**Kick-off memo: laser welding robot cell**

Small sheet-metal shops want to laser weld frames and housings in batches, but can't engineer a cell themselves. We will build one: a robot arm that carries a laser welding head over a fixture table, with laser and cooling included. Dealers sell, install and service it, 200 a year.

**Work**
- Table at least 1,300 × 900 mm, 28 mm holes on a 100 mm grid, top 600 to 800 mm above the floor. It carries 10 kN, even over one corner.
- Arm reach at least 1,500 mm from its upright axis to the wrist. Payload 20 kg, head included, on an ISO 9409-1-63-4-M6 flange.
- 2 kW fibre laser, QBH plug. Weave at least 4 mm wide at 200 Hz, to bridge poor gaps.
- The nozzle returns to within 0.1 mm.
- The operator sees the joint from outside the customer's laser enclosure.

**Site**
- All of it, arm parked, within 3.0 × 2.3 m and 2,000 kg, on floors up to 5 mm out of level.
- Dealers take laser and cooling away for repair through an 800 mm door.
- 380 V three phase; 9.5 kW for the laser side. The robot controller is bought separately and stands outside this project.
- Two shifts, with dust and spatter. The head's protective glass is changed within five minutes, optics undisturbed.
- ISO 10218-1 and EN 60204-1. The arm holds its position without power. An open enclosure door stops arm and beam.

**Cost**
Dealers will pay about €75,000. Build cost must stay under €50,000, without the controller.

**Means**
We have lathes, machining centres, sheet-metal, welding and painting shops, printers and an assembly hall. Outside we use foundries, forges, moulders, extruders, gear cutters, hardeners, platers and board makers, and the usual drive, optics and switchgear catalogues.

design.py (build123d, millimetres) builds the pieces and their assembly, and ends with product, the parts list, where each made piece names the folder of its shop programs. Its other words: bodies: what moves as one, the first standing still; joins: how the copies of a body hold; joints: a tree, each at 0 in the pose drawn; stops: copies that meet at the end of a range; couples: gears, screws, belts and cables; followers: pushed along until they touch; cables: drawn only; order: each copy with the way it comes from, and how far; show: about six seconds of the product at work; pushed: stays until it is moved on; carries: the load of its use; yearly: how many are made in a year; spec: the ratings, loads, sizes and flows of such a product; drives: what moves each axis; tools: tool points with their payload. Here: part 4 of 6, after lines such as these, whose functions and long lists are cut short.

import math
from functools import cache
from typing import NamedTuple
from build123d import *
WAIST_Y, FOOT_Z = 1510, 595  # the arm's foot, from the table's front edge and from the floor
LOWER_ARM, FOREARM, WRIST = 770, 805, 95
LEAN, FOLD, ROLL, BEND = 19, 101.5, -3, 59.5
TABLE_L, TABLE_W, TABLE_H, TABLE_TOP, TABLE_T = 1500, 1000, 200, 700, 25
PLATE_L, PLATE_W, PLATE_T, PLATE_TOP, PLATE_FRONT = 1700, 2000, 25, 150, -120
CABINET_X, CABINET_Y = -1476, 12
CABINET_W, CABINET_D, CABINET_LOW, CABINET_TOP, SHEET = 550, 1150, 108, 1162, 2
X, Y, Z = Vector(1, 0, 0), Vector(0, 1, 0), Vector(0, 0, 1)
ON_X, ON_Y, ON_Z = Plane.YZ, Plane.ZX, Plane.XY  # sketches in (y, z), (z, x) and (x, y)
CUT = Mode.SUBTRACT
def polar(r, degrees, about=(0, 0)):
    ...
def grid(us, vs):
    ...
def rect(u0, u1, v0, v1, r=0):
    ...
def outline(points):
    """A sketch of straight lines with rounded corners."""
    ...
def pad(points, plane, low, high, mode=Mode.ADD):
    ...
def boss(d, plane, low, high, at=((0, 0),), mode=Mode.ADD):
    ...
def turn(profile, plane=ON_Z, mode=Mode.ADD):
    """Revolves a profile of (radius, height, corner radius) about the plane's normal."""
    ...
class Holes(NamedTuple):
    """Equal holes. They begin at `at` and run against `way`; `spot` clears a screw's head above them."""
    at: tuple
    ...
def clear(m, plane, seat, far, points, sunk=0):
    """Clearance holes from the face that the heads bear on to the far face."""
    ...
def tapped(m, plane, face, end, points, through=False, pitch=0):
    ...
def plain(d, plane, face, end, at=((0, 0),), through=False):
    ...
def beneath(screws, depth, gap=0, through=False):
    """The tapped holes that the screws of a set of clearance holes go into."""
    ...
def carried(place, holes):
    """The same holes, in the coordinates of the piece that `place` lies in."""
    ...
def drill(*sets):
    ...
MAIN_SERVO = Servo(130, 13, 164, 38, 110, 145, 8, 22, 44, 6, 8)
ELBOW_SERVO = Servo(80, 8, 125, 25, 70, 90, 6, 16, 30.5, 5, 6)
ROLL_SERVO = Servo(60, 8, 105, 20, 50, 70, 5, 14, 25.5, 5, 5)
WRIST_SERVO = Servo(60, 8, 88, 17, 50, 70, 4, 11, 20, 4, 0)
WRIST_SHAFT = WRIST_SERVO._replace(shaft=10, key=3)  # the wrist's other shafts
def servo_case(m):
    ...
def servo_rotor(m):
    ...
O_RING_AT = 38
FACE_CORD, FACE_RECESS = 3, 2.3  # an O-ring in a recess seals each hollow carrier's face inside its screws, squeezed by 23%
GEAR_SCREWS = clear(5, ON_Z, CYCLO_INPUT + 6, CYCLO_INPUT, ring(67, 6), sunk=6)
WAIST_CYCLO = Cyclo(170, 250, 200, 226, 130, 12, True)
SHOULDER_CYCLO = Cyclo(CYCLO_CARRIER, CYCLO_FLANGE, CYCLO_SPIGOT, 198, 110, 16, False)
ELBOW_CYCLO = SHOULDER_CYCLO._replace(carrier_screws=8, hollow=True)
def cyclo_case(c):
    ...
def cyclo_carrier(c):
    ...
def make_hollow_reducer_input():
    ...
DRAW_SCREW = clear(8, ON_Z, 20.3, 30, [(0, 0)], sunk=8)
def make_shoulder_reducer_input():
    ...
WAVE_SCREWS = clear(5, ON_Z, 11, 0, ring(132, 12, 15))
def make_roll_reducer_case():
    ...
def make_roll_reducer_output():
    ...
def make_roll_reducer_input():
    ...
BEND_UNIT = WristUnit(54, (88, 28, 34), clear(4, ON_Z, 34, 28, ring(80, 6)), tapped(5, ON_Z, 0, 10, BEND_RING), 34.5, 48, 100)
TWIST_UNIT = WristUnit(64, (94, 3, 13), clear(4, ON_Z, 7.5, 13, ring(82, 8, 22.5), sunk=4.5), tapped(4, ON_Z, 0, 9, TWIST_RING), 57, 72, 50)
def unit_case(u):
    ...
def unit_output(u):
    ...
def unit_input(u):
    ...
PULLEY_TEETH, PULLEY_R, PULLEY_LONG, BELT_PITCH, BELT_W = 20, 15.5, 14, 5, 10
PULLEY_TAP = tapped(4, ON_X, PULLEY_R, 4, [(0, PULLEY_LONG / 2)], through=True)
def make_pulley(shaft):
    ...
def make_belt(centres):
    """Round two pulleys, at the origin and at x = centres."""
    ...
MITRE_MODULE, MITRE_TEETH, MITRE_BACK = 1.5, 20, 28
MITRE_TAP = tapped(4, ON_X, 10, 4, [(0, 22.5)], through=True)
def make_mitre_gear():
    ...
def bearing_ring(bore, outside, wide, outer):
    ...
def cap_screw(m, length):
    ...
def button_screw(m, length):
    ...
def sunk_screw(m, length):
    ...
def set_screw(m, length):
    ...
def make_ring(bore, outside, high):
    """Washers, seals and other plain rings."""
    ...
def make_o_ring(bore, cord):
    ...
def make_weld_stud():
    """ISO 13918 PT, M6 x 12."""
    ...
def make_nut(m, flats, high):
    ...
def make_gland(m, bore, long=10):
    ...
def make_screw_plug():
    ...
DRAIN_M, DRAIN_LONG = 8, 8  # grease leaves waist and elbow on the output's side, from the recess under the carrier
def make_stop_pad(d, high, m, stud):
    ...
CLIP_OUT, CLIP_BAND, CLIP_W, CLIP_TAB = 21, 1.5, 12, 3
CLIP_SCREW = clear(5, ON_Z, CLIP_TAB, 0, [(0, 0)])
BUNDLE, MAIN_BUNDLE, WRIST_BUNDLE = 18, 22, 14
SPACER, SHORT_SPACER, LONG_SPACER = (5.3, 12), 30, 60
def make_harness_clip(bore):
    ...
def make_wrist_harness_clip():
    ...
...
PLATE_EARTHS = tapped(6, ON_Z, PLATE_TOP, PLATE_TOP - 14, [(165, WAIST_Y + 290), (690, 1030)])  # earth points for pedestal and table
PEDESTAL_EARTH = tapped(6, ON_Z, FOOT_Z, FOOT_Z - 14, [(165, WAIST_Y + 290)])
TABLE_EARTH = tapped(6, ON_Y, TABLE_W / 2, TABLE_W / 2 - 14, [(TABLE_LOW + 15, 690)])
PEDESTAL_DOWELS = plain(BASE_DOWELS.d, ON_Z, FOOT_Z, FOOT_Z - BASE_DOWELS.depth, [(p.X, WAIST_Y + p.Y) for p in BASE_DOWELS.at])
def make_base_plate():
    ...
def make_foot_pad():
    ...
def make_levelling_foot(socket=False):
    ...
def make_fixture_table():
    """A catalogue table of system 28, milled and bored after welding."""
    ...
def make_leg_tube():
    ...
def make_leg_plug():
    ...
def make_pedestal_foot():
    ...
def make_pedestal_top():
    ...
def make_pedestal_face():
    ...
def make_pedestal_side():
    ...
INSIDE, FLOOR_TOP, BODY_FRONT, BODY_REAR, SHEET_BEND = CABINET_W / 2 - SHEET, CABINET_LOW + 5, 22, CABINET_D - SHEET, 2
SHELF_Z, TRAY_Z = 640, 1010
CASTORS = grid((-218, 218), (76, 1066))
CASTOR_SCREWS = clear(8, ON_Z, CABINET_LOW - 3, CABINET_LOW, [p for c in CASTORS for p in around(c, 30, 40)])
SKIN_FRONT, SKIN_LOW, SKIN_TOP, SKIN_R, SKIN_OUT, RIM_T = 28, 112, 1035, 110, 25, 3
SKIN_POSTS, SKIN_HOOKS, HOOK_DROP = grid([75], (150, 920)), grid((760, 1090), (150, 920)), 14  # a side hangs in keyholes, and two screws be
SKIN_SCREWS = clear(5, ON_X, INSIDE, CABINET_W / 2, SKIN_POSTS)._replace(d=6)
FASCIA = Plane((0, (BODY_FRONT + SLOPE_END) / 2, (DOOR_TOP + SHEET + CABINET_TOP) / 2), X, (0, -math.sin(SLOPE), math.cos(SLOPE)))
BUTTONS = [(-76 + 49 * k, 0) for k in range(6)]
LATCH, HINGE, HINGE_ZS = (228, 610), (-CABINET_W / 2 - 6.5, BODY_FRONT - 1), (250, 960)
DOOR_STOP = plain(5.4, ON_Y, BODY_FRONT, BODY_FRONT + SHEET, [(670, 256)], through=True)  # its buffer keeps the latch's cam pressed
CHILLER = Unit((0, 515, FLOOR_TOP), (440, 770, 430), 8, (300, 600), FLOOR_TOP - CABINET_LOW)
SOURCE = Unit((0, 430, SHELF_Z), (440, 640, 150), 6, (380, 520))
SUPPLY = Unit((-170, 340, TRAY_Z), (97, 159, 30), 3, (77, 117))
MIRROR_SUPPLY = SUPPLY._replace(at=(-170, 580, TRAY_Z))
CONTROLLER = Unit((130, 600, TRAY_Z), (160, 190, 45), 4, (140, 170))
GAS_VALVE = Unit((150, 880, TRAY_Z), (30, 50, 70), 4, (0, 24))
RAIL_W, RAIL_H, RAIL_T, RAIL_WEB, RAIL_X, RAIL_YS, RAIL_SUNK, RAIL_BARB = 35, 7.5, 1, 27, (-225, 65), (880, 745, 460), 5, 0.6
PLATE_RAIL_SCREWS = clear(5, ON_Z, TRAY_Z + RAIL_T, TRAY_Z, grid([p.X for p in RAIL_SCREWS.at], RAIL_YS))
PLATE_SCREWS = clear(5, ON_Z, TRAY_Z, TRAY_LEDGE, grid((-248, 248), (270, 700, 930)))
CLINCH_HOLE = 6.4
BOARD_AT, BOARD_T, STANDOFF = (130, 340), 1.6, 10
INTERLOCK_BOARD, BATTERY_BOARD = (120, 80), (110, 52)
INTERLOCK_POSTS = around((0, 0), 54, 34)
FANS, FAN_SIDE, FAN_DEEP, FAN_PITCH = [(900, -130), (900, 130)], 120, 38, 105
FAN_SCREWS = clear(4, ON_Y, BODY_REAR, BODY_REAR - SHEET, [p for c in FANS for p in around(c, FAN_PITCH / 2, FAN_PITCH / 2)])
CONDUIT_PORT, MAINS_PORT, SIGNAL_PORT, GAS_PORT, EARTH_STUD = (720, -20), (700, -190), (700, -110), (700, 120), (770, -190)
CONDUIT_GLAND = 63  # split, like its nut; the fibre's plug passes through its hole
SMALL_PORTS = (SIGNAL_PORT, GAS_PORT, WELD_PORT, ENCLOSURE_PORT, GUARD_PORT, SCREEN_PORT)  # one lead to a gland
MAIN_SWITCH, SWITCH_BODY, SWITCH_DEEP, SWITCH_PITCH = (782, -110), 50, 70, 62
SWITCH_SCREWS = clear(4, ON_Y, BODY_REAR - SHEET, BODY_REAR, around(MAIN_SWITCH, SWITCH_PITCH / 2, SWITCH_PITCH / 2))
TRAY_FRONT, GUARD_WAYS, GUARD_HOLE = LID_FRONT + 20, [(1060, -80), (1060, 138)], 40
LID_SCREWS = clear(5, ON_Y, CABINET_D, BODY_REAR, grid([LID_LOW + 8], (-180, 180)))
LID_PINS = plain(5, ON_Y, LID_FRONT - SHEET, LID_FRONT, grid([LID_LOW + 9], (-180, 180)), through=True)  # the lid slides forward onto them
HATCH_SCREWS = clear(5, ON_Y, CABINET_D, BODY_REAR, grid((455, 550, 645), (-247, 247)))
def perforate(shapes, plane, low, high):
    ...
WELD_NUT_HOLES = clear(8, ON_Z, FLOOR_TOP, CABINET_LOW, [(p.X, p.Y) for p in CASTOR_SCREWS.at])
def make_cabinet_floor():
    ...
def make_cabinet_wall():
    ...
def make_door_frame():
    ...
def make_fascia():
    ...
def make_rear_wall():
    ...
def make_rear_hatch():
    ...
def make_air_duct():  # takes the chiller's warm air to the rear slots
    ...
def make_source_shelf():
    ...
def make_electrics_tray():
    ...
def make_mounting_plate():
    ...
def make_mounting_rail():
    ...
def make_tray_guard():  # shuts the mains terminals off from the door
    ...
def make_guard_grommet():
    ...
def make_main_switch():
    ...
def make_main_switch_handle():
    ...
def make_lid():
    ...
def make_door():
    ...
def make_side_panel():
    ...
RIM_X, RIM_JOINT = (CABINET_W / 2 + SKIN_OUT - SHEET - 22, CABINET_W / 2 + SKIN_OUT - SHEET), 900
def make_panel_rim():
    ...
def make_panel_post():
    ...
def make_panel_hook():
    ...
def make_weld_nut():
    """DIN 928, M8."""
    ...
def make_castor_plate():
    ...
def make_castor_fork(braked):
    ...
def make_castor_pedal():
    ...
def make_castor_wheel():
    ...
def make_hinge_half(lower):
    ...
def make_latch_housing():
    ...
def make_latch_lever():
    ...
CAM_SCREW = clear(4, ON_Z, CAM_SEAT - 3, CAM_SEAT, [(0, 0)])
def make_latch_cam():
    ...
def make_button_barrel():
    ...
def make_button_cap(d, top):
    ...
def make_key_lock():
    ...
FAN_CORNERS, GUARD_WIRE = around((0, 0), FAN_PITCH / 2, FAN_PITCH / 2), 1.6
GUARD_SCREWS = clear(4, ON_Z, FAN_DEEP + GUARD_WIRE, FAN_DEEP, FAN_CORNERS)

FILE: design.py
FAN_TAPS = (tapped(4, ON_Z, 0, 14, FAN_CORNERS), beneath(GUARD_SCREWS, 14))


def make_fan_frame():
    with BuildPart() as frame:
        pad(square((0, 0), FAN_SIDE / 2, 6), ON_Z, 0, FAN_DEEP)
        boss(115.6, ON_Z, 0, FAN_DEEP, mode=CUT)
        pad(rect(-58, 58, -3, 3), ON_Z, 0, 4.5)
        pad(rect(-3, 3, -58, 58), ON_Z, 0, 4.5)
        turn([(0, 0), (27, 0), (27, 4.5), (18, 4.5), (18, 24), (20, 24), (20, 28), (0, 28)])
        drill(*FAN_TAPS)
    return frame.part


def make_fan_guard():
    wires = (FAN_DEEP, FAN_DEEP + GUARD_WIRE)
    with BuildPart() as guard:
        for a in (45, 135):
            pad(rect(-72, 72, -GUARD_WIRE / 2, GUARD_WIRE / 2), ON_Z.rotated((0, 0, a)), *wires)
        for r in range(12, 60, 7):
            turn(rect(r, r + GUARD_WIRE, *wires))
        boss(8, ON_Z, *wires, FAN_CORNERS)
        drill(GUARD_SCREWS)
    return guard.part


def make_fan_rotor():
    with BuildPart() as rotor:
        turn([(18.2, 5), (27, 5), (27, 35, 3), (0, 35), (0, 28.2), (20.2, 28.2), (20.2, 23.8), (18.2, 23.8)])
        for k in range(5):
            pad([(-15, 8), (-13, 8), (15, 32), (13, 32)], Plane(Rot(0, 0, 72 * k) * ON_X.location), 22, 54)
    return rotor.part

def make_chiller():
    w, d, h = CHILLER.size
    with BuildPart() as chiller:
        CHILLER.body(6)
        for x in (-w / 2, 175):  # it stands on a plinth
            pad(rect(x, x + 45, -d / 2, d / 2), ON_Z, 0, 10, CUT)
        pad(rect(h - 90, h - 40, -170, -50, 4), ON_Y, -d / 2 - 4, -d / 2)  # display
        boss(50, ON_Y, -d / 2 - 12, -d / 2, [(h - 65, 140)])  # filler
        for y in (-d / 2, d / 2 - 4):  # air goes in at the front and out at the rear
            perforate([outline(rect(z, z + 10, -180, 180)) for z in range(50, 300, 25)], ON_Y, y, y + 4)
        boss(20, ON_Y, d / 2, d / 2 + 25, grid([h - 50], (60, 100, 140, 180)))  # two water loops
        drill(CHILLER.taps())
    return chiller.part


def make_laser_source():
    w, d, h = SOURCE.size
    with BuildPart() as source:
        SOURCE.body(4)
        for x in (-195, 185):  # handles
            pad(rect(-d / 2 - 30, -d / 2, 25, h - 25), ON_X, x, x + 10)
            pad(rect(-d / 2 - 20, -d / 2, 35, h - 35), ON_X, x, x + 10, CUT)
        boss(20, ON_Y, d / 2, d / 2 + 25, [(40, 60), (40, 100), (100, 150), (75, -150)])  # water, fibre, mains
        drill(SOURCE.taps())
    return source.part


def make_terminal_unit(unit):
    """A cased unit with a row of terminals at its front."""
    w, d, h = unit.size
    with BuildPart() as case:
        unit.body(2, 16)
        pad(rect(-w / 2, w / 2, -d / 2, 18 - d / 2), ON_Z, 0, 0.6 * h)
        boss(5.5, ON_Z, 0.6 * h - 2, 0.6 * h, [unit.terminal(k) for k in range(unit.terminals)], CUT)
        if unit.screw:
            drill(unit.taps())
        else:  # the foot's barbs catch under the rail's flanges
            wide, catch = RAIL_W / 2 + 0.03, RAIL_SUNK - RAIL_T - 0.03
            half = [(wide + 0.5, 0), (wide - RAIL_BARB, catch - 1), (wide - RAIL_BARB, catch), (wide, catch), (wide, RAIL_SUNK)]
            pad(half + [(-y, z) for y, z in half[::-1]], ON_X, -w / 2, w / 2, CUT)
    return case.part


def make_gas_valve():
    w, d, h = GAS_VALVE.size
    with BuildPart() as valve:
        pad(rect(-w / 2, w / 2, -d / 2, d / 2, 2), ON_Z, 0, 28)
        pad(square((0, 0), 14, 4), ON_Z, 28, h)
        boss(12, ON_Y, -d / 2 - 14, d / 2 + 14, [(18, 0)])
        drill(GAS_VALVE.taps())
    return valve.part


def make_clinch_nut(m, shank, body):
    with BuildPart() as nut:
        turn([(m / 2, -0.9), (shank / 2, -0.9), (shank / 2, 0), (body / 2, 0), (body / 2, 2), (m / 2, 2)])
    return nut.part


def make_stud(d, long):
    with BuildPart() as part:
        turn([(0, 0), (d / 2, 0), (d / 2, long - 0.6), (d / 2 - 0.6, long), (0, long)])
    return part.part


def make_pin(d, long):
    with BuildPart() as pin:
        turn([(0, 0), (d / 2 - 0.6, 0), (d / 2, 0.6), (d / 2, long - 0.6), (d / 2 - 0.6, long), (0, long)])
    return pin.part


def make_diamond_pin(d, long):
    """The lower half, p6, is pressed in. The upper half bears on two lands, and its relieved sides (x) are set toward the round dowel or spigot."""
    shank, r, half = (d + DIAMOND_PRESS) / 2, (d - DIAMOND_PLAY) / 2, long / 2
    land = math.sqrt(r * r - DIAMOND_LAND ** 2 / 4)
    waist = DIAMOND_LAND / 2 + land * math.tan(math.radians(DIAMOND_FLANK))
    with BuildPart() as pin:
        turn([(0, 0), (shank - 0.6, 0), (shank, 0.6), (shank, half - 0.5), (r, half - 0.5), (r, long - 0.6), (r - 0.6, long), (0, long)])
        for side in (1, -1):
            pad([(side * x, y) for x, y in ((waist, 0), polar(d, 90 + DIAMOND_FLANK, (waist, 0)), (d, d), (d, -d), polar(d, -90 - DIAMOND_FLANK, (waist, 0)))], ON_Z, half - 0.5, long, CUT)
    return pin.part


# ---------------------------------------------------------------- boards
BATTERY_CENTRE = tuple(sum(c) / len(c) for c in zip(*BATTERY_POSTS))
BATTERY_HOLES = [(x - BATTERY_CENTRE[1], z - BATTERY_CENTRE[0]) for z, x in BATTERY_POSTS]
BOARD_HOLE = 3.2
CELL_SPOTS = grid([-14], (11, -11))
CELL_PEGS = plain(2.6, ON_Z, BOARD_T, 0, [(x + 23.2 * side, y - 6 * side) for x, y in CELL_SPOTS for side in (-1, 1)])  # for the AA holders


def bare_board(size, holes, *more):
    with BuildPart() as board:
        pad(rect(-size[0] / 2, size[0] / 2, -size[1] / 2, size[1] / 2), ON_Z, 0, BOARD_T)
        boss(BOARD_HOLE, ON_Z, 0, BOARD_T, holes, CUT)
        drill(*more)
    return board.part


def make_interlock_board():
    return bare_board(INTERLOCK_BOARD, INTERLOCK_POSTS)


def make_battery_board():
    return bare_board(BATTERY_BOARD, BATTERY_HOLES, CELL_PEGS)


# ---------------------------------------------------------------- where things stand
HERE = Location()
FOOT = Pos(0, WAIST_Y, FOOT_Z)
ARM = FOOT * Pos(0, *SHOULDER) * Rot(LEAN, 0, 0)
ELBOW = ARM * Pos(0, 0, LOWER_ARM) * Rot(FOLD, 0, 0)
FORE = ELBOW * Rot(0, 0, ROLL)
FORK = FORE * Pos(0, 0, FOREARM)
HAND = FORK * Rot(BEND, 0, 0)
HEAD = HAND * Pos(0, 0, WRIST) * Rot(180, 0, 0)
TABLE = Pos(0, TABLE_W / 2, 0)
CABINET = Pos(CABINET_X, CABINET_Y, 0)
TO_X, TO_MINUS_X, TO_Y, TO_MINUS_Y, OVER = Rot(0, 90, 0), Rot(0, -90, 0), Rot(-90, 0, 0), Rot(90, 0, 0), Rot(180, 0, 0)


def toward(place, way):
    return (place * Pos(way)).position - place.position


def mouths(place, holes, lift=0):
    """The places of what goes into a set of holes."""
    return [place * Plane(p + holes.way * lift, z_dir=holes.way).location for p in holes.at]


def in_mesh(servo, wheel, stage):
    """A servo's rotor, turned so that a gap of its pinion faces the wheel."""
    to = (servo.inverse() * wheel).position
    return servo * Rot(0, 0, math.degrees(math.atan2(to.Y, to.X)) + 180 / stage.pinion)


J1, J2, J3, J4, J5, J6 = FOOT * WAIST_UNIT, FOOT * SHOULDER_UNIT, ELBOW * ELBOW_UNIT, ELBOW * ROLL_UNIT, FORK * BEND_UNIT_AT, HAND * TWIST_UNIT_AT
M1, M2, M3, M4, M5, M6 = FOOT * WAIST_SERVO_AT, FOOT * SHOULDER_SERVO_AT, ELBOW * ELBOW_SERVO_AT, ELBOW * ROLL_SERVO_AT, FORE * BEND_SERVO_AT, FORE * TWIST_SERVO_AT
R1, R2, R3, R4 = in_mesh(M1, J1, WAIST_STAGE), J2 * Pos(0, 0, SHOULDER_MOTOR - SHOULDER_CARRIER), in_mesh(M3, J3, ELBOW_STAGE), in_mesh(M4, J4, ROLL_STAGE)
TWIST_CASE = M6 * Rot(0, 0, -90)  # its socket faces the root, under the hatch
DOG_AT = FOOT * Pos(0, DOG_Y, DOG_Z)
CUPS_AT = [DOG_AT * way * Pos(0, 0, CUP_AT) for way in (TO_X, TO_MINUS_X)]
MOTOR_PULLEY = Pos(0, 0, CHEEK - PULLEY_X - PULLEY_LONG)
PULLEYS = [FORK * Pos(PULLEY_X, 0, 0) * TO_X, M5 * MOTOR_PULLEY, FORK * Pos(-PULLEY_X, 0, 0) * TO_MINUS_X, M6 * MOTOR_PULLEY]
BELT_AT = Pos(PULLEY_X + PULLEY_LONG / 2, 0, 0) * TO_X
MITRES = [FORK * TO_MINUS_X, HAND * Rot(0, 0, 180 / MITRE_TEETH - BEND)]
CROSS_BEARINGS = [HAND * Pos(x, 0, 0) * TO_X for x in (SLEEVE_OUT, SLEEVE_IN - CROSS_BEARING[2])]
GALVOS = [HEAD * Plane((HEAD_SPLIT, FIBRE[1], BEAM_Z), Z - Y, -X).location, HEAD * Plane((*SWING, HEAD_HIGH), Y - X, Z).location]
LENSES = [HEAD * Pos(*FIBRE, HEAD_HIGH + LENS_SEAT) * OVER, HEAD * Pos(*NOZZLE, HEAD_LOW - LENS_SEAT)]
SOCKETS_AT = [FOOT * Pos(x, BASE_REAR + PANEL_T, z) * TO_Y for z, x in SOCKETS]
SOCKET_NUTS_AT = [p * Pos(0, 0, -PANEL_T - 6) for p in SOCKETS_AT]
BATTERY_AT = FOOT * Pos(BATTERY_CENTRE[1], BASE_REAR + PANEL_T - STANDOFF, BATTERY_CENTRE[0]) * TO_MINUS_Y
INTERLOCK_AT = CABINET * Pos(*BOARD_AT, TRAY_Z - SHEET + STANDOFF)
CASTORS_AT = [CABINET * Pos(x, y, CABINET_LOW) for x, y in CASTORS]
BUTTONS_AT = [CABINET * FASCIA.location * Pos(u, v) for u, v in BUTTONS]
FANS_AT = [CABINET * Pos(x, BODY_REAR - SHEET, z) * TO_MINUS_Y for z, x in FANS]
LATCH_AT = CABINET * Pos(LATCH[0], 0, LATCH[1]) * TO_MINUS_Y
CONDUIT_AT, MAINS_AT, STUD_AT, SWITCH_AT, *SMALL_GLANDS = (CABINET * Pos(x, BODY_REAR, z) * TO_Y for z, x in (CONDUIT_PORT, MAINS_PORT, EARTH_STUD, MAIN_SWITCH, *SMALL_PORTS))
LEFT_SCREWS = carried(Pos(SHEET - CABINET_W, 0, 0), clear(5, ON_X, CABINET_W / 2, INSIDE, SKIN_POSTS))
HOOKS_AT = [CABINET * Pos(side * CABINET_W / 2, y, z) * Rot(0, -90 * side, 0) for side in (1, -1) for y, z in SKIN_HOOKS]
PANEL_INSIDE, SIDE_EARTH = CABINET_W / 2 + SKIN_OUT - SHEET, (600, 880)
EARTHS = [CABINET * Pos(PANEL_INSIDE, *SIDE_EARTH) * TO_MINUS_X, CABINET * Pos(-PANEL_INSIDE, *SIDE_EARTH) * TO_X, CABINET * Pos(-205, SHEET, 960) * TO_Y, CABINET * Pos(-45, 620, CABINET_TOP - SHEET) * OVER,
          FOOT * Pos(BASE_EARTH[1], BASE_REAR, BASE_EARTH[0]) * TO_MINUS_Y, CABINET * Pos(-205, BODY_REAR, 620) * TO_MINUS_Y]  # on the sides, door, lid, connector plate and hatch
REAR_EARTH = STUD_AT * Pos(0, 0, -SHEET) * OVER
BASE_BONDS, UPRIGHT_BONDS = BASE_EARTH_IN._replace(at=BASE_EARTH_IN.at + BASE_EARTH_OUT.at), PLATE_EARTHS._replace(at=PEDESTAL_EARTH.at + PLATE_EARTHS.at)
BONDS = [*mouths(FOOT, BASE_BONDS), *mouths(HERE, UPRIGHT_BONDS), *mouths(TABLE, TABLE_EARTH)]  # in and on the base, on the pedestal, twice on the plate, and on the table
CLINCH_NUTS = [p * OVER for holes in (LID_SCREWS, HATCH_SCREWS, PLATE_SCREWS, PLATE_RAIL_SCREWS) for p in mouths(CABINET, holes, -holes.depth - SHEET)]
RINGS_AT = [*(ELBOW * Pos(0, 0, z) for z in RING_ZS), FOOT * Pos(STAY_X - GUIDE_X, STAY_Y - CONDUIT[1], STAY_RING)]
GREASE_PORTS = [*(p for holes in (WAIST_INLET, SHOULDER_PORTS) for p in mouths(FOOT, holes)), *(p for holes in (ELBOW_INLET, *CASE_PORTS) for p in mouths(ELBOW, holes)),
                *(p for holes in WRIST_PORTS for p in mouths(HAND, holes))]
DRAINS = [*mouths(FOOT, WAIST_DRAIN[1]), *mouths(ARM, ELBOW_DRAIN[1])]
WAIST_CLIPS = [FOOT * Plane(p - Z * SHORT_SPACER, X * -math.copysign(1, p.X), -Z).location for p in WAIST_CLIP_TAPS.at]
CLIPS = [WAIST_CLIPS[0], FOOT * Plane(DUCT_CLIP.at[0], Y, -X).location, ARM * Plane(ARM_CLIP.at[0], -Y, -X).location, ELBOW * Plane((*CASE_CLIP_AT, CASE_LOW - LONG_SPACER), -Y, -Z).location]
WRIST_CLIP = FORE * Plane(FORE_CLIP_SCREW.at[0] - X * FORE_CLIP_SCREW.depth, -Y, -X).location
BASE_PINS_AT = [Plane(p - Z * BASE_PIN_LONG / 2, PEDESTAL_DOWELS.at[0] - PEDESTAL_DOWELS.at[1], Z).location for p in PEDESTAL_DOWELS.at]
CASE_PIN_AT = ELBOW * Plane((*CASE_PIN, CASE_LOW + CASE_PIN_IN), Vector(ROLL_MOTOR) - Vector(CASE_PIN), -Z).location
BRACKET_PINS_AT = [ELBOW * Plane((BULKHEAD - 7, *p), Vector(0, *BRACKET_PINS[0]) - Vector(0, *BRACKET_PINS[1]), X).location for p in BRACKET_PINS]
HEAD_PINS_AT = [HEAD * Plane((x, HEAD_BACK - 7, z), Z, Y).location for z, x in ANGLE_PINS]
FIBRE_PINS_AT, SPLIT_PINS_AT = [HEAD * Pos(*p, HEAD_HIGH - 6) * Rot(0, 0, 90) for p in FIBRE_PINS], [HEAD * Plane((HEAD_SPLIT + 6, *p), Y, -X).location for p in SPLIT_PINS]
HOLDER_PIN_AT = HEAD * Plane((HOLDER_STOP + 8.5, *HOLDER_PIN), Y, -X).location
LARGE_WASHER = {8: (9, 28, 3), 6: (6.6, 22, 2), 5: (5.5, 18, 2)}  # ISO 7094
FOOT_WASHER, STUD_WASHER = (17, 30, 3), (6.4, 11, 0.7)  # ISO 7089; DIN 6797 A, drawn flat and without its teeth


def shaft_end(m, lift=0):
    return Holes((Vector(0, 0, -m.reach - 0.5 - lift),), -Z, m.end_screw, 0, screw=m.end_screw)


def gripping(holes, tip, length):
    """Set screws whose tips lie `tip` below the mouths."""
    return holes._replace(at=tuple(p - holes.way * (tip - length) for p in holes.at))


def together(places, holes):
    """One set of holes at each of several places that lie alike."""
    return carried(places[0], holes)._replace(at=tuple(p for place in places for p in carried(place, holes).at))


def on_washers(holes):
    return holes._replace(at=tuple(p + holes.way * STUD_WASHER[2] for p in holes.at))


class Screws(NamedTuple):
    body: str
    place: Location
    holes: Holes
    length: int
    standard: str = "ISO4762"


BUTTON, SET, SUNK = "ISO7380", "ISO4026", "ISO10642"
PULLEY_SET, MOTOR_SET = (gripping(PULLEY_TAP, PULLEY_R - shaft.key_top(), 6) for shaft in (WRIST_SHAFT, WRIST_SERVO))
MITRE_SET = gripping(MITRE_TAP, 10 - WRIST_SHAFT.key_top(), 4)
# In the arm and head the screws are class 12.9 and go in with thread locker, which also seals the holes that end in grease.
# The M10 on the clamp rings are tightened to 40 kN, which is 120 MPa on the casting: the shoulder's sixteen then carry 5280 N m by friction, the elbow's eight 2640.
# Liquid sealant closes the motors' flanges and the covers that have no gasket; it isn't drawn
SCREWS = {
    "Pedestal bolt": Screws("frame", HERE, PEDESTAL_SCREWS, 45, SUNK),
    "Leg bolt": Screws("frame", HERE, gripping(LEG_STUDS, PLATE_T - 2, 50), 50, SET),
    "Table bolt": Screws("frame", HERE, LEG_TOP_SCREWS, 45),
    "Base bolt": Screws("frame", FOOT * Pos(0, 0, FOOT_WASHER[2]), FOOT_BOLTS, 45),
    "Connector plate screw": Screws("frame", FOOT, PANEL_SCREWS, 12),
    "Battery board screw": Screws("frame", BATTERY_AT, clear(3, ON_Z, BOARD_T, 0, BATTERY_HOLES), 6),
    "Waist flange screw": Screws("frame", FOOT, WAIST_RING, 30),
    "Waist carrier screw": Screws("frame", FOOT, WAIST_CARRIER_SCREWS, 40),
    "Waist case screw": Screws("turret", J1, WAIST_CYCLO.screws(), 30),
    "Waist gear screw": Screws("waist input", J1, GEAR_SCREWS, 16),
    "Waist pinion screw": Screws("waist rotor", R1, shaft_end(MAIN_SERVO, LARGE_WASHER[8][2]), 20),
    "Waist motor screw": Screws("turret", M1, MAIN_SERVO.holes(), 25),
    "Waist stop screw": Screws("turret", FOOT, STOP_SCREWS, 30),
    "Stay screw": Screws("turret", FOOT, STAY_SCREWS, 16),
    "Stay ring screw": Screws("turret", FOOT, STAY_RING_SCREWS, 12, BUTTON),
    "Shoulder case screw": Screws("turret", J2, SHOULDER_CYCLO.screws(), 30),
    "Shoulder input screw": Screws("shoulder rotor", J2, DRAW_SCREW, 30),
    "Shoulder motor screw": Screws("turret", M2, MAIN_SERVO.holes(), 25),
    "Shoulder carrier screw": Screws("lower arm", ARM * Pos(-CLAMP_T, 0, 0), SHOULDER_CARRIER_SCREWS, 40),
    "Duct screw": Screws("turret", FOOT, DUCT_SCREWS, 25),
    "Earth screw": Screws("turret", FOOT * Pos(-STUD_WASHER[2], 0, 0), DUCT_EARTH, 10),
    "Duct cover screw": Screws("turret", FOOT, EAR_SCREWS, 12, BUTTON),
    "Arm cover screw": Screws("lower arm", ARM, ARM_COVER_SCREWS, 16),
    "Elbow carrier screw": Screws("lower arm", ARM * Pos(-CLAMP_T, 0, 0), ELBOW_CARRIER_SCREWS, 40),
    "Elbow case screw": Screws("elbow", J3, ELBOW_CYCLO.screws(), 30),
    "Elbow gear screw": Screws("elbow input", J3, GEAR_SCREWS, 16),
    "Elbow pinion screw": Screws("elbow rotor", R3, shaft_end(ELBOW_SERVO, LARGE_WASHER[6][2]), 16, BUTTON),
    "Elbow motor screw": Screws("elbow", M3, ELBOW_SERVO.holes(), 16),
    "Elbow cover screw": Screws("elbow", ELBOW, ELBOW_COVER_SHORT, 20),
    "Elbow cover long screw": Screws("elbow", ELBOW, ELBOW_COVER_LONG, 40),
    "Roll bracket screw": Screws("elbow", ELBOW, BRACKET_SCREWS, 16),
    "Roll motor screw": Screws("elbow", M4, ROLL_SERVO.holes(), 20),
    "Roll pinion screw": Screws("roll rotor", R4, shaft_end(ROLL_SERVO, LARGE_WASHER[5][2]), 12, BUTTON),
    "Roll gear screw": Screws("roll input", J4, ROLL_GEAR_SCREWS, 8),
    "Roll case screw": Screws("elbow", J4, WAVE_SCREWS, 20),
    "Roll flange screw": Screws("forearm", FORE, ROLL_FLANGE_SCREWS, 10),
    "Forearm screw": Screws("forearm", FORE, ROOT_SCREWS, 20, SUNK),
    "Bend case screw": Screws("forearm", J5, BEND_UNIT.screws, 14),
    "Bend output screw": Screws("wrist", HAND, BEND_OUT_SCREWS, 16),
    "Sleeve screw": Screws("wrist", HAND, SLEEVE_SCREWS, 20),
    "Twist case screw": Screws("wrist", J6, TWIST_UNIT.screws, 16),
    "Tool flange screw": Screws("flange", HAND, TOOL_FLANGE_SCREWS, 12),
    "Bend motor screw": Screws("forearm", M5, WRIST_SERVO.holes(), 12),
    "Twist motor screw": Screws("forearm", M6, WRIST_SERVO.holes(), 12),
    "Bend plate screw": Screws("forearm", M5, MOTOR_PLATE_SCREWS, 12),
    "Twist plate screw": Screws("forearm", M6, MOTOR_PLATE_SCREWS, 12),
    "Bend pulley set screw": Screws("bend input", PULLEYS[0], PULLEY_SET, 6, SET),
    "Bend motor set screw": Screws("bend rotor", PULLEYS[1], MOTOR_SET, 6, SET),
    "Twist pulley set screw": Screws("cross shaft", PULLEYS[2], PULLEY_SET, 6, SET),
    "Twist motor set screw": Screws("twist rotor", PULLEYS[3], MOTOR_SET, 6, SET),
    "Cross mitre set screw": Screws("cross shaft", MITRES[0], MITRE_SET, 4, SET),
    "Twist mitre set screw": Screws("twist input", MITRES[1], MITRE_SET, 4, SET),
    "Right cover screw": Screws("forearm", FORE, SIDE_SCREWS, 16),
    "Left cover screw": Screws("forearm", FORE * HALF_TURN, SIDE_SCREWS, 16),
    "Post screw": Screws("elbow", ELBOW, POST_SCREWS, 18, SUNK),
    "Cap screw": Screws("elbow", HERE, together(RINGS_AT[:2], CAP_SCREWS), 25),
    "Stay cap screw": Screws("turret", RINGS_AT[2], CAP_SCREWS, 25),
    "Ring screw": Screws("elbow", ELBOW, GUIDE_SCREWS, 10, BUTTON),
    "Bracket screw": Screws("flange", HEAD, ANGLE_FLANGE_SCREWS, 20),
    "Head screw": Screws("flange", HEAD, ANGLE_HEAD_SCREWS, 25),
    "Splitter screw": Screws("flange", HEAD, SPLITTER_SCREWS, 12),
    "Block screw": Screws("flange", HEAD, BLOCK_SCREWS, 65),
    "Focus set screw": Screws("flange", HEAD * Pos(*NOZZLE), gripping(SLIDE_TAP, SLIDE_TAP.at[0].Y - SLIDE_FLAT, 6), 6, SET),
    "Mirror cover screw": Screws("flange", HEAD, MIRROR_COVER_SCREWS, 10, BUTTON),
    "Collimator screw": Screws("flange", HEAD, COLLIMATOR_SCREWS, 16),
    "Camera adapter screw": Screws("flange", HEAD, ADAPTER_SCREWS, 50),
    "Focus block screw": Screws("flange", HEAD, FOCUS_SCREWS, 50),
    "Drawer screw": Screws("flange", HEAD, DRAWER_SCREWS, 12),
    "First galvo set screw": Screws("flange", HEAD, gripping(GALVO_GRIPS[0], HEAD_HALF - GALVO_FLAT, 12), 12, SET),
    "Second galvo set screw": Screws("flange", HEAD, gripping(GALVO_GRIPS[1], HEAD_HALF - GALVO_FLAT, 12), 12, SET),
    "Castor screw": Screws("frame", CABINET, CASTOR_SCREWS, 16),
    "Right panel screw": Screws("frame", CABINET, SKIN_SCREWS, 12),
    "Left panel screw": Screws("frame", CABINET, LEFT_SCREWS, 12),
    "Chiller screw": Screws("frame", CABINET, CHILLER.screws(), 16),
    "Source screw": Screws("frame", CABINET, SOURCE.screws(), 12),

    "Supply screw": Screws("frame", CABINET, SUPPLY.screws()._replace(at=SUPPLY.screws().at + MIRROR_SUPPLY.screws().at), 6),
    "Unit screw": Screws("frame", CABINET, CONTROLLER.screws()._replace(at=CONTROLLER.screws().at + GAS_VALVE.screws().at), 8),
    "Rail screw": Screws("frame", CABINET, PLATE_RAIL_SCREWS, 8, BUTTON),
    "Mounting plate screw": Screws("frame", CABINET, PLATE_SCREWS, 10),
    "Hatch screw": Screws("frame", CABINET, HATCH_SCREWS, 10, BUTTON),
    "Base earth screw": Screws("frame", FOOT, on_washers(BASE_BONDS), 10),
    "Bond screw": Screws("frame", HERE, on_washers(UPRIGHT_BONDS), 10),
    "Table earth screw": Screws("frame", TABLE, on_washers(TABLE_EARTH), 10),
    "Interlock board screw": Screws("frame", INTERLOCK_AT, clear(3, ON_Z, BOARD_T, 0, INTERLOCK_POSTS), 6),
    "Fan screw": Screws("frame", CABINET, FAN_SCREWS, 12, BUTTON),
    "Guard screw": Screws("frame", HERE, together(FANS_AT, GUARD_SCREWS), 10, BUTTON),
    "Lid screw": Screws("frame", CABINET, LID_SCREWS, 10, BUTTON),
    "Cam screw": Screws("latch", LATCH_AT, CAM_SCREW, 10),
    "Dog guide screw": Screws("frame", FOOT, gripping(DOG_ROD_TAPS, NECK_TOP - DOG_Z - ROD_R, 8), 8, SET),
    "Box screw": Screws("frame", FOOT, BOX_TAPS, 8, BUTTON),
    "Waist clip screw": Screws("frame", FOOT * Pos(0, 0, -SHORT_SPACER - CLIP_TAB), WAIST_CLIP_TAPS, 40),
    "Duct clip screw": Screws("turret", CLIPS[1], CLIP_SCREW, 12),
    "Arm clip screw": Screws("lower arm", CLIPS[2], CLIP_SCREW, 12),
    "Elbow clip screw": Screws("elbow", CLIPS[3], CLIP_SCREW, 70),
    "Wrist clip screw": Screws("forearm", FORE, FORE_CLIP_SCREW, 16),
    "Arm earth screw": Screws("lower arm", ARM * Pos(-STUD_WASHER[2], 0, 0), ARM_EARTH, 10),
    "Hub cover screw": Screws("lower arm", ARM, HUB_COVER_SCREWS, 12, BUTTON),
    "Port screw": Screws("forearm", FORE, TOP_TAPS, 8, BUTTON),
    "Mount screw": Screws("forearm", FORE, TOP_MOUNTS, 10, BUTTON),
    "Main switch screw": Screws("frame", CABINET, SWITCH_SCREWS, 8),
}


def screws(name):
    s = SCREWS[name]
    shape = {BUTTON: button_screw, SET: set_screw, SUNK: sunk_screw}.get(s.standard, cap_screw)(s.holes.screw, s.length)
    return [place * shape for place in mouths(s.place, s.holes)]


if __name__ == "__main__":
    foot, clamp_ring, harness_clip, motor_pulley, shaft_key, guard_grommet = make_levelling_foot(), make_clamp_ring(), make_harness_clip(BUNDLE), make_pulley(WRIST_SERVO), make_shaft_key(), make_guard_grommet()
    leg_tube, leg_plug, pedestal_face, pedestal_side = make_leg_tube(), make_leg_plug(), make_pedestal_face(), make_pedestal_side()
    socket_nut, plug, cable_tube, hollow_input, pulley, mitre_gear = make_nut(SOCKET_D, 42, 6), make_screw_plug(), make_cable_tube(), make_hollow_reducer_input(), make_pulley(WRIST_SHAFT), make_mitre_gear()
    motor_plate, side_gasket, side_cover, conduit_ring = make_motor_plate(), make_side_gasket(), make_side_cover(), make_conduit_ring()
    cross_inner, cross_outer = bearing_ring(*CROSS_BEARING, False), bearing_ring(*CROSS_BEARING, True)
    lens, lens_ring, galvo_case, galvo_mirror, fitting = make_lens(LENS_T, LENS_EDGE), make_lens_ring(), make_galvo_case(), make_galvo_mirror(), make_hose_fitting()
    wall, side_panel, panel_rim, panel_post, panel_hook = make_cabinet_wall(), make_side_panel(), make_panel_rim(), make_panel_post(), make_panel_hook()
    braked_fork, pedal, weld_nut, grommet = make_castor_fork(True), make_castor_pedal(), make_weld_nut(), make_conduit_grommet()
    castor_plate, castor_fork, castor_wheel, hinge_pin, hinge_cup = make_castor_plate(), make_castor_fork(False), make_castor_wheel(), make_hinge_half(True), make_hinge_half(False)
    barrel, button, clinch_nut, small_gland = make_button_barrel(), make_button_cap(24, 24), make_clinch_nut(5, CLINCH_HOLE, 8.7), make_gland(20, 10)
    fan_frame, fan_rotor, fan_guard = make_fan_frame(), make_fan_rotor(), make_fan_guard()
    crush_cup, conduit_cap, rail = make_crush_cup(), make_conduit_cap(), make_mounting_rail()
    assembly = Compound(children=[
        HERE * make_base_plate(),  # Base plate-1
        *[Pos(x, y) * foot for x, y in FEET],  # Levelling foot
        Pos(*MIDDLE_FOOT) * make_levelling_foot(True),  # Middle foot-1
        Pos(*MIDDLE_FOOT) * make_foot_pad(),  # Foot pad-1
        *[p * make_nut(20, 30, 10) for p in (*(Pos(x, y, PLATE_LOW - 10) for x, y in FEET), Pos(*MIDDLE_FOOT, PLATE_LOW))],  # Foot nut
        TABLE * make_fixture_table(),  # Fixture table-1
        *[Pos(x, y) * leg_tube for x, y in LEGS],  # Leg tube
        *[Pos(x, y) * end * leg_plug for end in (Pos(0, 0, TABLE_LOW), Pos(0, 0, PLATE_TOP) * OVER) for x, y in LEGS],  # Leg plug
        HERE * make_pedestal_foot(),  # Pedestal foot-1
        *[Pos(0, WAIST_Y) * Rot(0, 0, a) * Pos(COLUMN_D / 2, 0) * pedestal_face for a in (-90, 90)],  # Pedestal face
        *[Pos(0, WAIST_Y) * Rot(0, 0, a) * Pos(COLUMN_W / 2, 0) * pedestal_side for a in (0, 180)],  # Pedestal side
        HERE * make_pedestal_top(),  # Pedestal top-1
        FOOT * make_base(),  # Base-1
        BASE_PINS_AT[0] * make_pin(BASE_DOWELS.d, BASE_PIN_LONG),  # Base dowel-1
        BASE_PINS_AT[1] * make_diamond_pin(BASE_DOWELS.d, BASE_PIN_LONG),  # Base diamond pin-1
        DOG_AT * TO_X * make_dog_guide(),  # Dog guide-1
        DOG_AT * make_waist_dog(),  # Waist dog-1
        *[p * crush_cup for p in CUPS_AT],  # Crush cup
        *[p * OVER * make_ring(*DOG_BUFFER) for p in CUPS_AT],  # Dog buffer
        *[p * harness_clip for p in CLIPS],  # Harness clip
        WAIST_CLIPS[1] * make_harness_clip(MAIN_BUNDLE),  # Main harness clip-1
        WRIST_CLIP * make_wrist_harness_clip(),  # Wrist harness clip-1
        *[p * OVER * make_ring(*SPACER, SHORT_SPACER) for p in WAIST_CLIPS],  # Short spacer
        CLIPS[3] * OVER * make_ring(*SPACER, LONG_SPACER),  # Long spacer-1
        *[p * make_ring(*FOOT_WASHER) for p in mouths(FOOT, FOOT_BOLTS)],  # Base washer
        FOOT * make_connector_plate(),  # Connector plate-1
        SOCKETS_AT[0] * make_socket(SOCKET_CODINGS[0]),  # Socket-1
        SOCKETS_AT[1] * make_socket(SOCKET_CODINGS[1]),  # Main socket-1
        SOCKET_NUTS_AT[0] * socket_nut,  # Socket nut-1
        SOCKET_NUTS_AT[1] * socket_nut,  # Main socket nut-1
        *[*(p * OVER * make_ring(3, 4.2, STANDOFF) for p in mouths(FOOT, BATTERY_POST_HOLES)), *(INTERLOCK_AT * Pos(x, y, -STANDOFF) * make_ring(3, 4.2, STANDOFF) for x, y in INTERLOCK_POSTS)],  # Standoff
        BATTERY_AT * make_battery_board(),  # Battery board-1
        *[p * plug for p in GREASE_PORTS],  # Grease plug
        *[p * set_screw(DRAIN_M, DRAIN_LONG) for p in DRAINS],  # Drain plug
        *[p * plug for p in (*mouths(FOOT, BASE_PLUG), *mouths(ELBOW, ELBOW_PLUG))],  # Blanking plug
        FOOT * make_waist_flange(),  # Waist flange-1
        *[p * cable_tube for p in (FOOT * Pos(0, 0, FLANGE_LOW), ARM * Pos(TOP_PLATE, *TOP) * TO_X)],  # Cable tube
        *[p * make_shaft_seal(TUBE_D, SEAL_D, SEAL_H) for p in (FOOT * Pos(0, 0, GEAR_ROOF), ELBOW * Pos(ELBOW_SEAL, 0, 0) * TO_X)],  # Shaft seal
        J1 * cyclo_case(WAIST_CYCLO),  # Waist reducer case-1
        FOOT * Pos(0, 0, WAIST_CARRIER) * cyclo_carrier(WAIST_CYCLO),  # Waist reducer carrier-1
        J1 * hollow_input,  # Waist reducer input-1
        J1 * Pos(0, 0, O_RING_AT) * make_o_ring(*WAIST_CYCLO.o_ring()),  # Waist O-ring-1
        J1 * Pos(0, 0, -FACE_RECESS / 2) * make_o_ring(*WAIST_CYCLO.face_ring()),  # Waist carrier O-ring-1
        J3 * cyclo_case(ELBOW_CYCLO),  # Hollow reducer case-1
        ARM * Pos(ELBOW_CARRIER, *TOP) * TO_X * cyclo_carrier(ELBOW_CYCLO),  # Hollow reducer carrier-1
        J3 * hollow_input,  # Hollow reducer input-1
        J3 * Pos(0, 0, -FACE_RECESS / 2) * make_o_ring(*ELBOW_CYCLO.face_ring()),  # Elbow carrier O-ring-1
        *[p * Pos(0, 0, O_RING_AT) * make_o_ring(*SHOULDER_CYCLO.o_ring()) for p in (J2, J3)],  # Reducer O-ring
        J1 * make_waist_gear(),  # Waist gear-1
        R1 * make_waist_pinion(),  # Waist pinion-1
        mouths(R1, shaft_end(MAIN_SERVO))[0] * make_ring(*LARGE_WASHER[8]),  # Waist pinion washer-1
        *[p * servo_case(MAIN_SERVO) for p in (M1, M2)],  # Main servo
        *[p * servo_rotor(MAIN_SERVO) for p in (R1, R2)],  # Main servo rotor
        FOOT * make_turret(),  # Turret-1
        FOOT * make_waist_stop(),  # Waist stop-1
        FOOT * make_conduit_stay(),  # Conduit stay-1
        mouths(FOOT, TURRET_GLAND)[0] * make_gland(32, 24),  # Turret gland-1
        J2 * cyclo_case(SHOULDER_CYCLO),  # Shoulder reducer case-1
        ARM * Pos(SHOULDER_CARRIER, 0, 0) * TO_X * cyclo_carrier(SHOULDER_CYCLO),  # Shoulder reducer carrier-1
        J2 * make_shoulder_reducer_input(),  # Shoulder reducer input-1
        FOOT * make_cable_duct(),  # Cable duct-1
        FOOT * make_duct_cover(),  # Duct cover-1
        *[mouths(FOOT, tap)[0] * make_stop_pad(*SHOULDER_PAD, 8, 12) for tap in SHOULDER_PADS],  # Shoulder pad
        FOOT * Pos(EAR_IN, *SHOULDER) * TO_X * make_v_ring(),  # Hub seal-1
        ARM * make_lower_arm(),  # Lower arm-1
        *[ARM * p * clamp_ring for p in (Pos(ARM_PLATE, 0, 0) * TO_MINUS_X, Pos(TOP_PLATE, *TOP) * TO_MINUS_X * Rot(0, 0, 180 / SHOULDER_CYCLO.carrier_screws))],  # Clamp ring
        ARM * make_hub_cover(),  # Hub cover-1
        ARM * ARM_SEAT.location * make_arm_cover(),  # Arm cover-1
        ELBOW * make_elbow_housing(),  # Elbow housing-1
        ELBOW * make_elbow_cover(),  # Elbow cover-1
        *[mouths(ELBOW, tap)[0] * make_stop_pad(*ELBOW_PAD, 8, 12) for tap in ELBOW_PADS],  # Elbow pad
        J3 * make_elbow_gear(),  # Elbow gear-1
        R3 * make_elbow_pinion(),  # Elbow pinion-1
        mouths(R3, shaft_end(ELBOW_SERVO))[0] * make_ring(*LARGE_WASHER[6]),  # Elbow pinion washer-1
        M3 * servo_case(ELBOW_SERVO),  # Elbow servo-1
        R3 * servo_rotor(ELBOW_SERVO),  # Elbow servo rotor-1
        ELBOW * make_roll_motor_bracket(),  # Roll motor bracket-1
        BRACKET_PINS_AT[0] * make_pin(6, 14),  # Bracket dowel-1
        BRACKET_PINS_AT[1] * make_diamond_pin(6, 14),  # Bracket diamond pin-1
        ELBOW * make_roll_gear_case(),  # Roll gear case-1
        CASE_PIN_AT * make_diamond_pin(5, 12),  # Case diamond pin-1
        ELBOW * Pos(0, 0, CASE_FLOOR - ROLL_SEAL[2]) * make_shaft_seal(*ROLL_SEAL),  # Roll seal-1
        ELBOW * Pos(0, 0, CASE_TOP - 1) * make_o_ring(*ROLL_O_RING),  # Roll O-ring-1
        M4 * servo_case(ROLL_SERVO),  # Roll servo-1
        R4 * servo_rotor(ROLL_SERVO),  # Roll servo rotor-1
        R4 * make_roll_pinion(),  # Roll pinion-1
        mouths(R4, shaft_end(ROLL_SERVO))[0] * make_ring(*LARGE_WASHER[5]),  # Roll pinion washer-1
        J4 * make_roll_gear(),  # Roll gear-1
        J4 * make_roll_reducer_case(),  # Roll reducer case-1
        J4 * make_roll_reducer_input(),  # Roll reducer input-1
        FORE * ROLL_UNIT * make_roll_reducer_output(),  # Roll reducer output-1
        FORE * make_roll_flange(),  # Roll flange-1
        FORE * Pos(0, 0, ROOT_Z - 3) * OVER * make_roll_tube(),  # Roll tube-1
        FORE * make_forearm(),  # Forearm-1
        *[p * servo_case(WRIST_SERVO) for p in (M5, TWIST_CASE)],  # Wrist servo
        *[p * servo_rotor(WRIST_SERVO) for p in (M5, M6)],  # Wrist servo rotor
        *[p * motor_plate for p in (M5, M6)],  # Motor plate
        *[p * pulley for p in PULLEYS[::2]],  # Pulley
        *[p * motor_pulley for p in PULLEYS[1::2]],  # Motor pulley
        FORK * BELT_AT * make_belt(BEND_CENTRES),  # Bend belt-1
        FORK * HALF_TURN * BELT_AT * make_belt(TWIST_CENTRES),  # Twist belt-1
        *[p * side_gasket for p in (FORE, FORE * HALF_TURN)],  # Side gasket
        *[p * side_cover for p in (FORE, FORE * HALF_TURN)],  # Side cover
        J5 * unit_case(BEND_UNIT),  # Bend reducer case-1
        J5 * unit_input(BEND_UNIT),  # Bend reducer input-1
        HAND * BEND_UNIT_AT * unit_output(BEND_UNIT),  # Bend reducer output-1
        HAND * make_wrist_body(),  # Wrist body-1
        HAND * make_wrist_sleeve(),  # Wrist sleeve-1
        FORK * Pos(-CHEEK, 0, 0) * TO_X * bearing_ring(*WRIST_BEARING, True),  # Wrist bearing outer-1
        FORK * Pos(-CHEEK, 0, 0) * TO_X * bearing_ring(*WRIST_BEARING, False),  # Wrist bearing inner-1
        *[p * cross_outer for p in CROSS_BEARINGS],  # Cross bearing outer
        *[p * cross_inner for p in CROSS_BEARINGS],  # Cross bearing inner
        FORK * make_cross_shaft(),  # Cross shaft-1
        *[FORK * Pos(x, 0, 0) * shaft_key for x in KEY_XS],  # Shaft key
        HAND * Pos(SLEEVE_IN - CROSS_BEARING[2] - 2, 0, 0) * TO_MINUS_X * make_shaft_seal(*CROSS_SEAL),  # Cross seal-1
        *[p * mitre_gear for p in MITRES],  # Mitre gear
        J6 * unit_case(TWIST_UNIT),  # Twist reducer case-1
        MITRES[1] * TWIST_UNIT_AT * unit_input(TWIST_UNIT),  # Twist reducer input-1
        J6 * unit_output(TWIST_UNIT),  # Twist reducer output-1
        HAND * make_tool_flange(),  # Tool flange-1
        ELBOW * make_post_foot(),  # Post foot-1
        ELBOW * make_conduit_post(),  # Conduit post-1
        ELBOW * make_conduit_guide(),  # Conduit guide-1
        RINGS_AT[0] * conduit_ring,  # Front conduit ring-1
        *[p * conduit_ring for p in RINGS_AT[1:]],  # Rear conduit ring
        RINGS_AT[0] * conduit_cap,  # Front conduit cap-1
        *[p * conduit_cap for p in RINGS_AT[1:]],  # Rear conduit cap
        *[p * grommet for p in RINGS_AT],  # Conduit grommet
        mouths(HEAD, ANGLE_DOWEL, 7)[0] * OVER * make_pin(6, 14),  # Tool dowel-1
        HEAD * make_head_bracket(),  # Head bracket-1
        HEAD * make_tool_spigot(),  # Tool spigot-1
        HEAD_PINS_AT[0] * make_pin(6, 14),  # Head dowel-1
        HEAD_PINS_AT[1] * make_diamond_pin(6, 14),  # Head diamond pin-1
        *[p * make_pin(PIN_D, 12) for p in (FIBRE_PINS_AT[0], SPLIT_PINS_AT[0])],  # Block dowel
        *[p * make_diamond_pin(PIN_D, 12) for p in (FIBRE_PINS_AT[1], SPLIT_PINS_AT[1], HOLDER_PIN_AT)],  # Block diamond pin
        *[HEAD * Pos(*p, FOCUS_LOW - 6) * make_pin(PIN_D, 32) for p in NOZZLE_PINS],  # Focus dowel
        HEAD * Pos(LAMP_TAP.at[0]) * make_work_lamp(),  # Work lamp-1
        HEAD * make_splitter_block(),  # Splitter block-1
        HEAD * make_splitter_cover(),  # Splitter cover-1
        HEAD * HOLDER_AT * make_splitter_holder(),  # Splitter holder-1
        HEAD * make_beam_splitter(),  # Beam splitter-1
        HEAD * make_mirror_block(),  # Mirror block-1
        HEAD * make_mirror_cover(),  # Mirror cover-1
        *[p * galvo_case for p in GALVOS],  # Galvanometer
        *[p * galvo_mirror for p in GALVOS],  # Galvanometer mirror
        HEAD * make_collimator_block(),  # Collimator block-1
        HEAD * Pos(*FIBRE, COLLIMATOR_TOP) * make_fibre_socket(),  # Fibre socket-1
        LENSES[0] * lens,  # Collimating lens-1
        LENSES[1] * lens,  # Focus lens-1
        *[p * Pos(0, 0, LENS_EDGE + LENS_SEAL / 2) * make_o_ring(*LENS_O_RING) for p in LENSES],  # Lens O-ring
        *[p * lens_ring for p in LENSES],  # Lens ring
        HEAD * make_camera_adapter(),  # Camera adapter-1
        HEAD * Pos(*NOZZLE, ADAPTER_TOP) * make_camera(),  # Camera-1
        HEAD * make_focus_block(),  # Focus block-1
        HEAD * make_window_block(),  # Window block-1
        HEAD * make_window_drawer(),  # Window drawer-1
        HEAD * Pos(*NOZZLE, WINDOW_SEAT) * make_window(),  # Protective window-1
        HEAD * Pos(*NOZZLE, WINDOW_SEAT + WINDOW_T + WINDOW_SEAL / 2) * make_o_ring(*WINDOW_O_RING),  # Window O-ring-1
        HEAD * Pos(*NOZZLE, WINDOW_SEAT + WINDOW_T + WINDOW_SEAL) * make_ring(WINDOW_CLEAR, WINDOW_THREAD, WINDOW_RING_T),  # Window ring-1
        HEAD * Pos(*NOZZLE, FOCUS_LOW - WINDOW_SEAL / 2) * make_o_ring(*DRAWER_O_RING),  # Drawer O-ring-1
        *[mouths(HEAD, port)[0] * fitting for port in (WATER_WAY, WATER_OUT, GAS_WAY, *LOW_WATER)],  # Hose fitting
        HEAD * Pos(*NOZZLE) * make_nozzle_tube(),  # Nozzle tube-1
        HEAD * Pos(*NOZZLE) * make_nozzle_sleeve(),  # Nozzle sleeve-1

        HEAD * Pos(*NOZZLE, SLIDE_TOP - 4) * make_o_ring(*SLIDE_O_RING),  # Sleeve O-ring-1
        HEAD * Pos(*NOZZLE) * make_nozzle(),  # Nozzle-1
        HEAD * Pos(*NOZZLE) * make_nozzle_tip(),  # Nozzle tip-1
        CABINET * make_cabinet_floor(),  # Cabinet floor-1
        *[CABINET * Pos(x, 0) * wall for x in (0, SHEET - CABINET_W)],  # Cabinet wall
        CABINET * make_door_frame(),  # Door frame-1
        CABINET * make_rear_wall(),  # Rear wall-1
        CABINET * make_rear_hatch(),  # Rear hatch-1
        CABINET * make_fascia(),  # Fascia-1
        CABINET * make_air_duct(),  # Air duct-1
        CABINET * make_source_shelf(),  # Source shelf-1
        CABINET * make_electrics_tray(),  # Electrics tray-1
        CABINET * make_mounting_plate(),  # Mounting plate-1
        *[CABINET * Pos(0, y, TRAY_Z) * rail for y in RAIL_YS],  # Mounting rail
        CABINET * make_tray_guard(),  # Tray guard-1
        *[CABINET * Pos(x, TRAY_FRONT - SHEET, z) * TO_Y * guard_grommet for z, x in GUARD_WAYS],  # Guard grommet
        SWITCH_AT * make_main_switch(),  # Main switch-1
        SWITCH_AT * make_main_switch_handle(),  # Main switch handle-1
        CABINET * make_lid(),  # Lid-1
        *[p * clinch_nut for p in CLINCH_NUTS],  # Clinch nut
        *[p * OVER * make_stud(5, 12) for p in mouths(CABINET, LID_PINS)],  # Lid pin
        CABINET * make_door(),  # Door-1
        mouths(CABINET, DOOR_STOP, -SHEET)[0] * OVER * make_clinch_nut(4, 5.4, 7.9),  # Buffer nut-1
        mouths(CABINET, DOOR_STOP)[0] * make_stop_pad(15, BODY_FRONT - SHEET + 1, 4, 6),  # Door buffer-1
        *[CABINET * Pos(*HINGE, z) * hinge_pin for z in HINGE_ZS],  # Hinge pin
        *[CABINET * Pos(*HINGE, z) * hinge_cup for z in HINGE_ZS],  # Hinge cup
        LATCH_AT * make_latch_housing(),  # Latch housing-1
        LATCH_AT * make_latch_lever(),  # Latch lever-1
        LATCH_AT * Pos(0, 0, -SHEET - 4) * make_nut(19, 23, 4),  # Latch nut-1
        LATCH_AT * make_latch_cam(),  # Latch cam-1
        *[CABINET * Pos(x, 0) * side_panel for x in (0, SHEET - CABINET_W - 2 * SKIN_OUT)],  # Side panel
        *[CABINET * Pos(x, 0) * panel_rim for x in (0, -sum(RIM_X))],  # Panel rim
        *[p * panel_post for side in (SKIN_SCREWS, LEFT_SCREWS) for p in mouths(CABINET, side, -SHEET)],  # Panel post
        *[p * panel_hook for p in HOOKS_AT],  # Panel hook
        *[p * weld_nut for p in mouths(CABINET, WELD_NUT_HOLES)],  # Weld nut
        *[p * castor_plate for p in CASTORS_AT[::2]],  # Castor plate
        *[p * castor_fork for p in CASTORS_AT[::2]],  # Castor fork
        *[p * castor_wheel for p in CASTORS_AT[::2]],  # Castor wheel
        *[p * castor_plate for p in CASTORS_AT[1::2]],  # Brake castor plate
        *[p * braked_fork for p in CASTORS_AT[1::2]],  # Brake castor fork
        *[p * castor_wheel for p in CASTORS_AT[1::2]],  # Brake castor wheel
        *[p * pedal for p in CASTORS_AT[1::2]],  # Brake castor pedal
        BUTTONS_AT[0] * barrel,  # Key switch-1
        BUTTONS_AT[0] * make_key_lock(),  # Key switch lock-1
        BUTTONS_AT[1] * barrel,  # Start button-1
        BUTTONS_AT[1] * make_button_cap(34, 26),  # Start button cap-1
        *[p * barrel for p in BUTTONS_AT[2:4]],  # Push button
        *[p * button for p in BUTTONS_AT[2:4]],  # Push button cap
        BUTTONS_AT[4] * barrel,  # Reset button-1
        BUTTONS_AT[4] * button,  # Reset button cap-1
        BUTTONS_AT[5] * barrel,  # Emergency stop-1
        BUTTONS_AT[5] * Pos(0, 0, 4) * make_button_cap(40, 32),  # Emergency stop head-1
        *[p * Pos(0, 0, -SHEET - 5) * make_nut(22, 26, 5) for p in BUTTONS_AT],  # Button nut
        *[p * fan_frame for p in FANS_AT],  # Fan frame
        *[p * fan_rotor for p in FANS_AT],  # Fan rotor
        *[p * fan_guard for p in FANS_AT],  # Fan guard
        CONDUIT_AT * make_gland(CONDUIT_GLAND, CONDUIT_D, 12),  # Conduit gland-1
        CONDUIT_AT * Pos(0, 0, -SHEET - 7) * make_nut(CONDUIT_GLAND, 70, 7),  # Conduit gland nut-1
        MAINS_AT * make_gland(32, 18),  # Mains gland-1
        MAINS_AT * Pos(0, 0, -SHEET - 6) * make_nut(32, 38, 6),  # Mains gland nut-1
        *[p * small_gland for p in SMALL_GLANDS],  # Small gland
        *[p * Pos(0, 0, -SHEET - 5) * make_nut(20, 24, 5) for p in SMALL_GLANDS],  # Small gland nut
        STUD_AT * OVER * make_stud(6, 16),  # Earth stud-1
        REAR_EARTH * Pos(0, 0, STUD_WASHER[2]) * make_nut(6, 10, 5.2),  # Earth nut-1
        *[p * make_weld_stud() for p in EARTHS],  # Weld stud
        *[p * make_ring(*STUD_WASHER) for p in (*(e * Pos(0, 0, 1) for e in EARTHS), REAR_EARTH, *mouths(FOOT, DUCT_EARTH), *mouths(ARM, ARM_EARTH), *BONDS)],  # Toothed washer
        *[p * Pos(0, 0, 1 + STUD_WASHER[2]) * make_nut(6, 10, 5.2) for p in EARTHS],  # Stud nut
        CABINET * Pos(CHILLER.at) * make_chiller(),  # Chiller-1
        CABINET * Pos(SOURCE.at) * make_laser_source(),  # Laser source-1
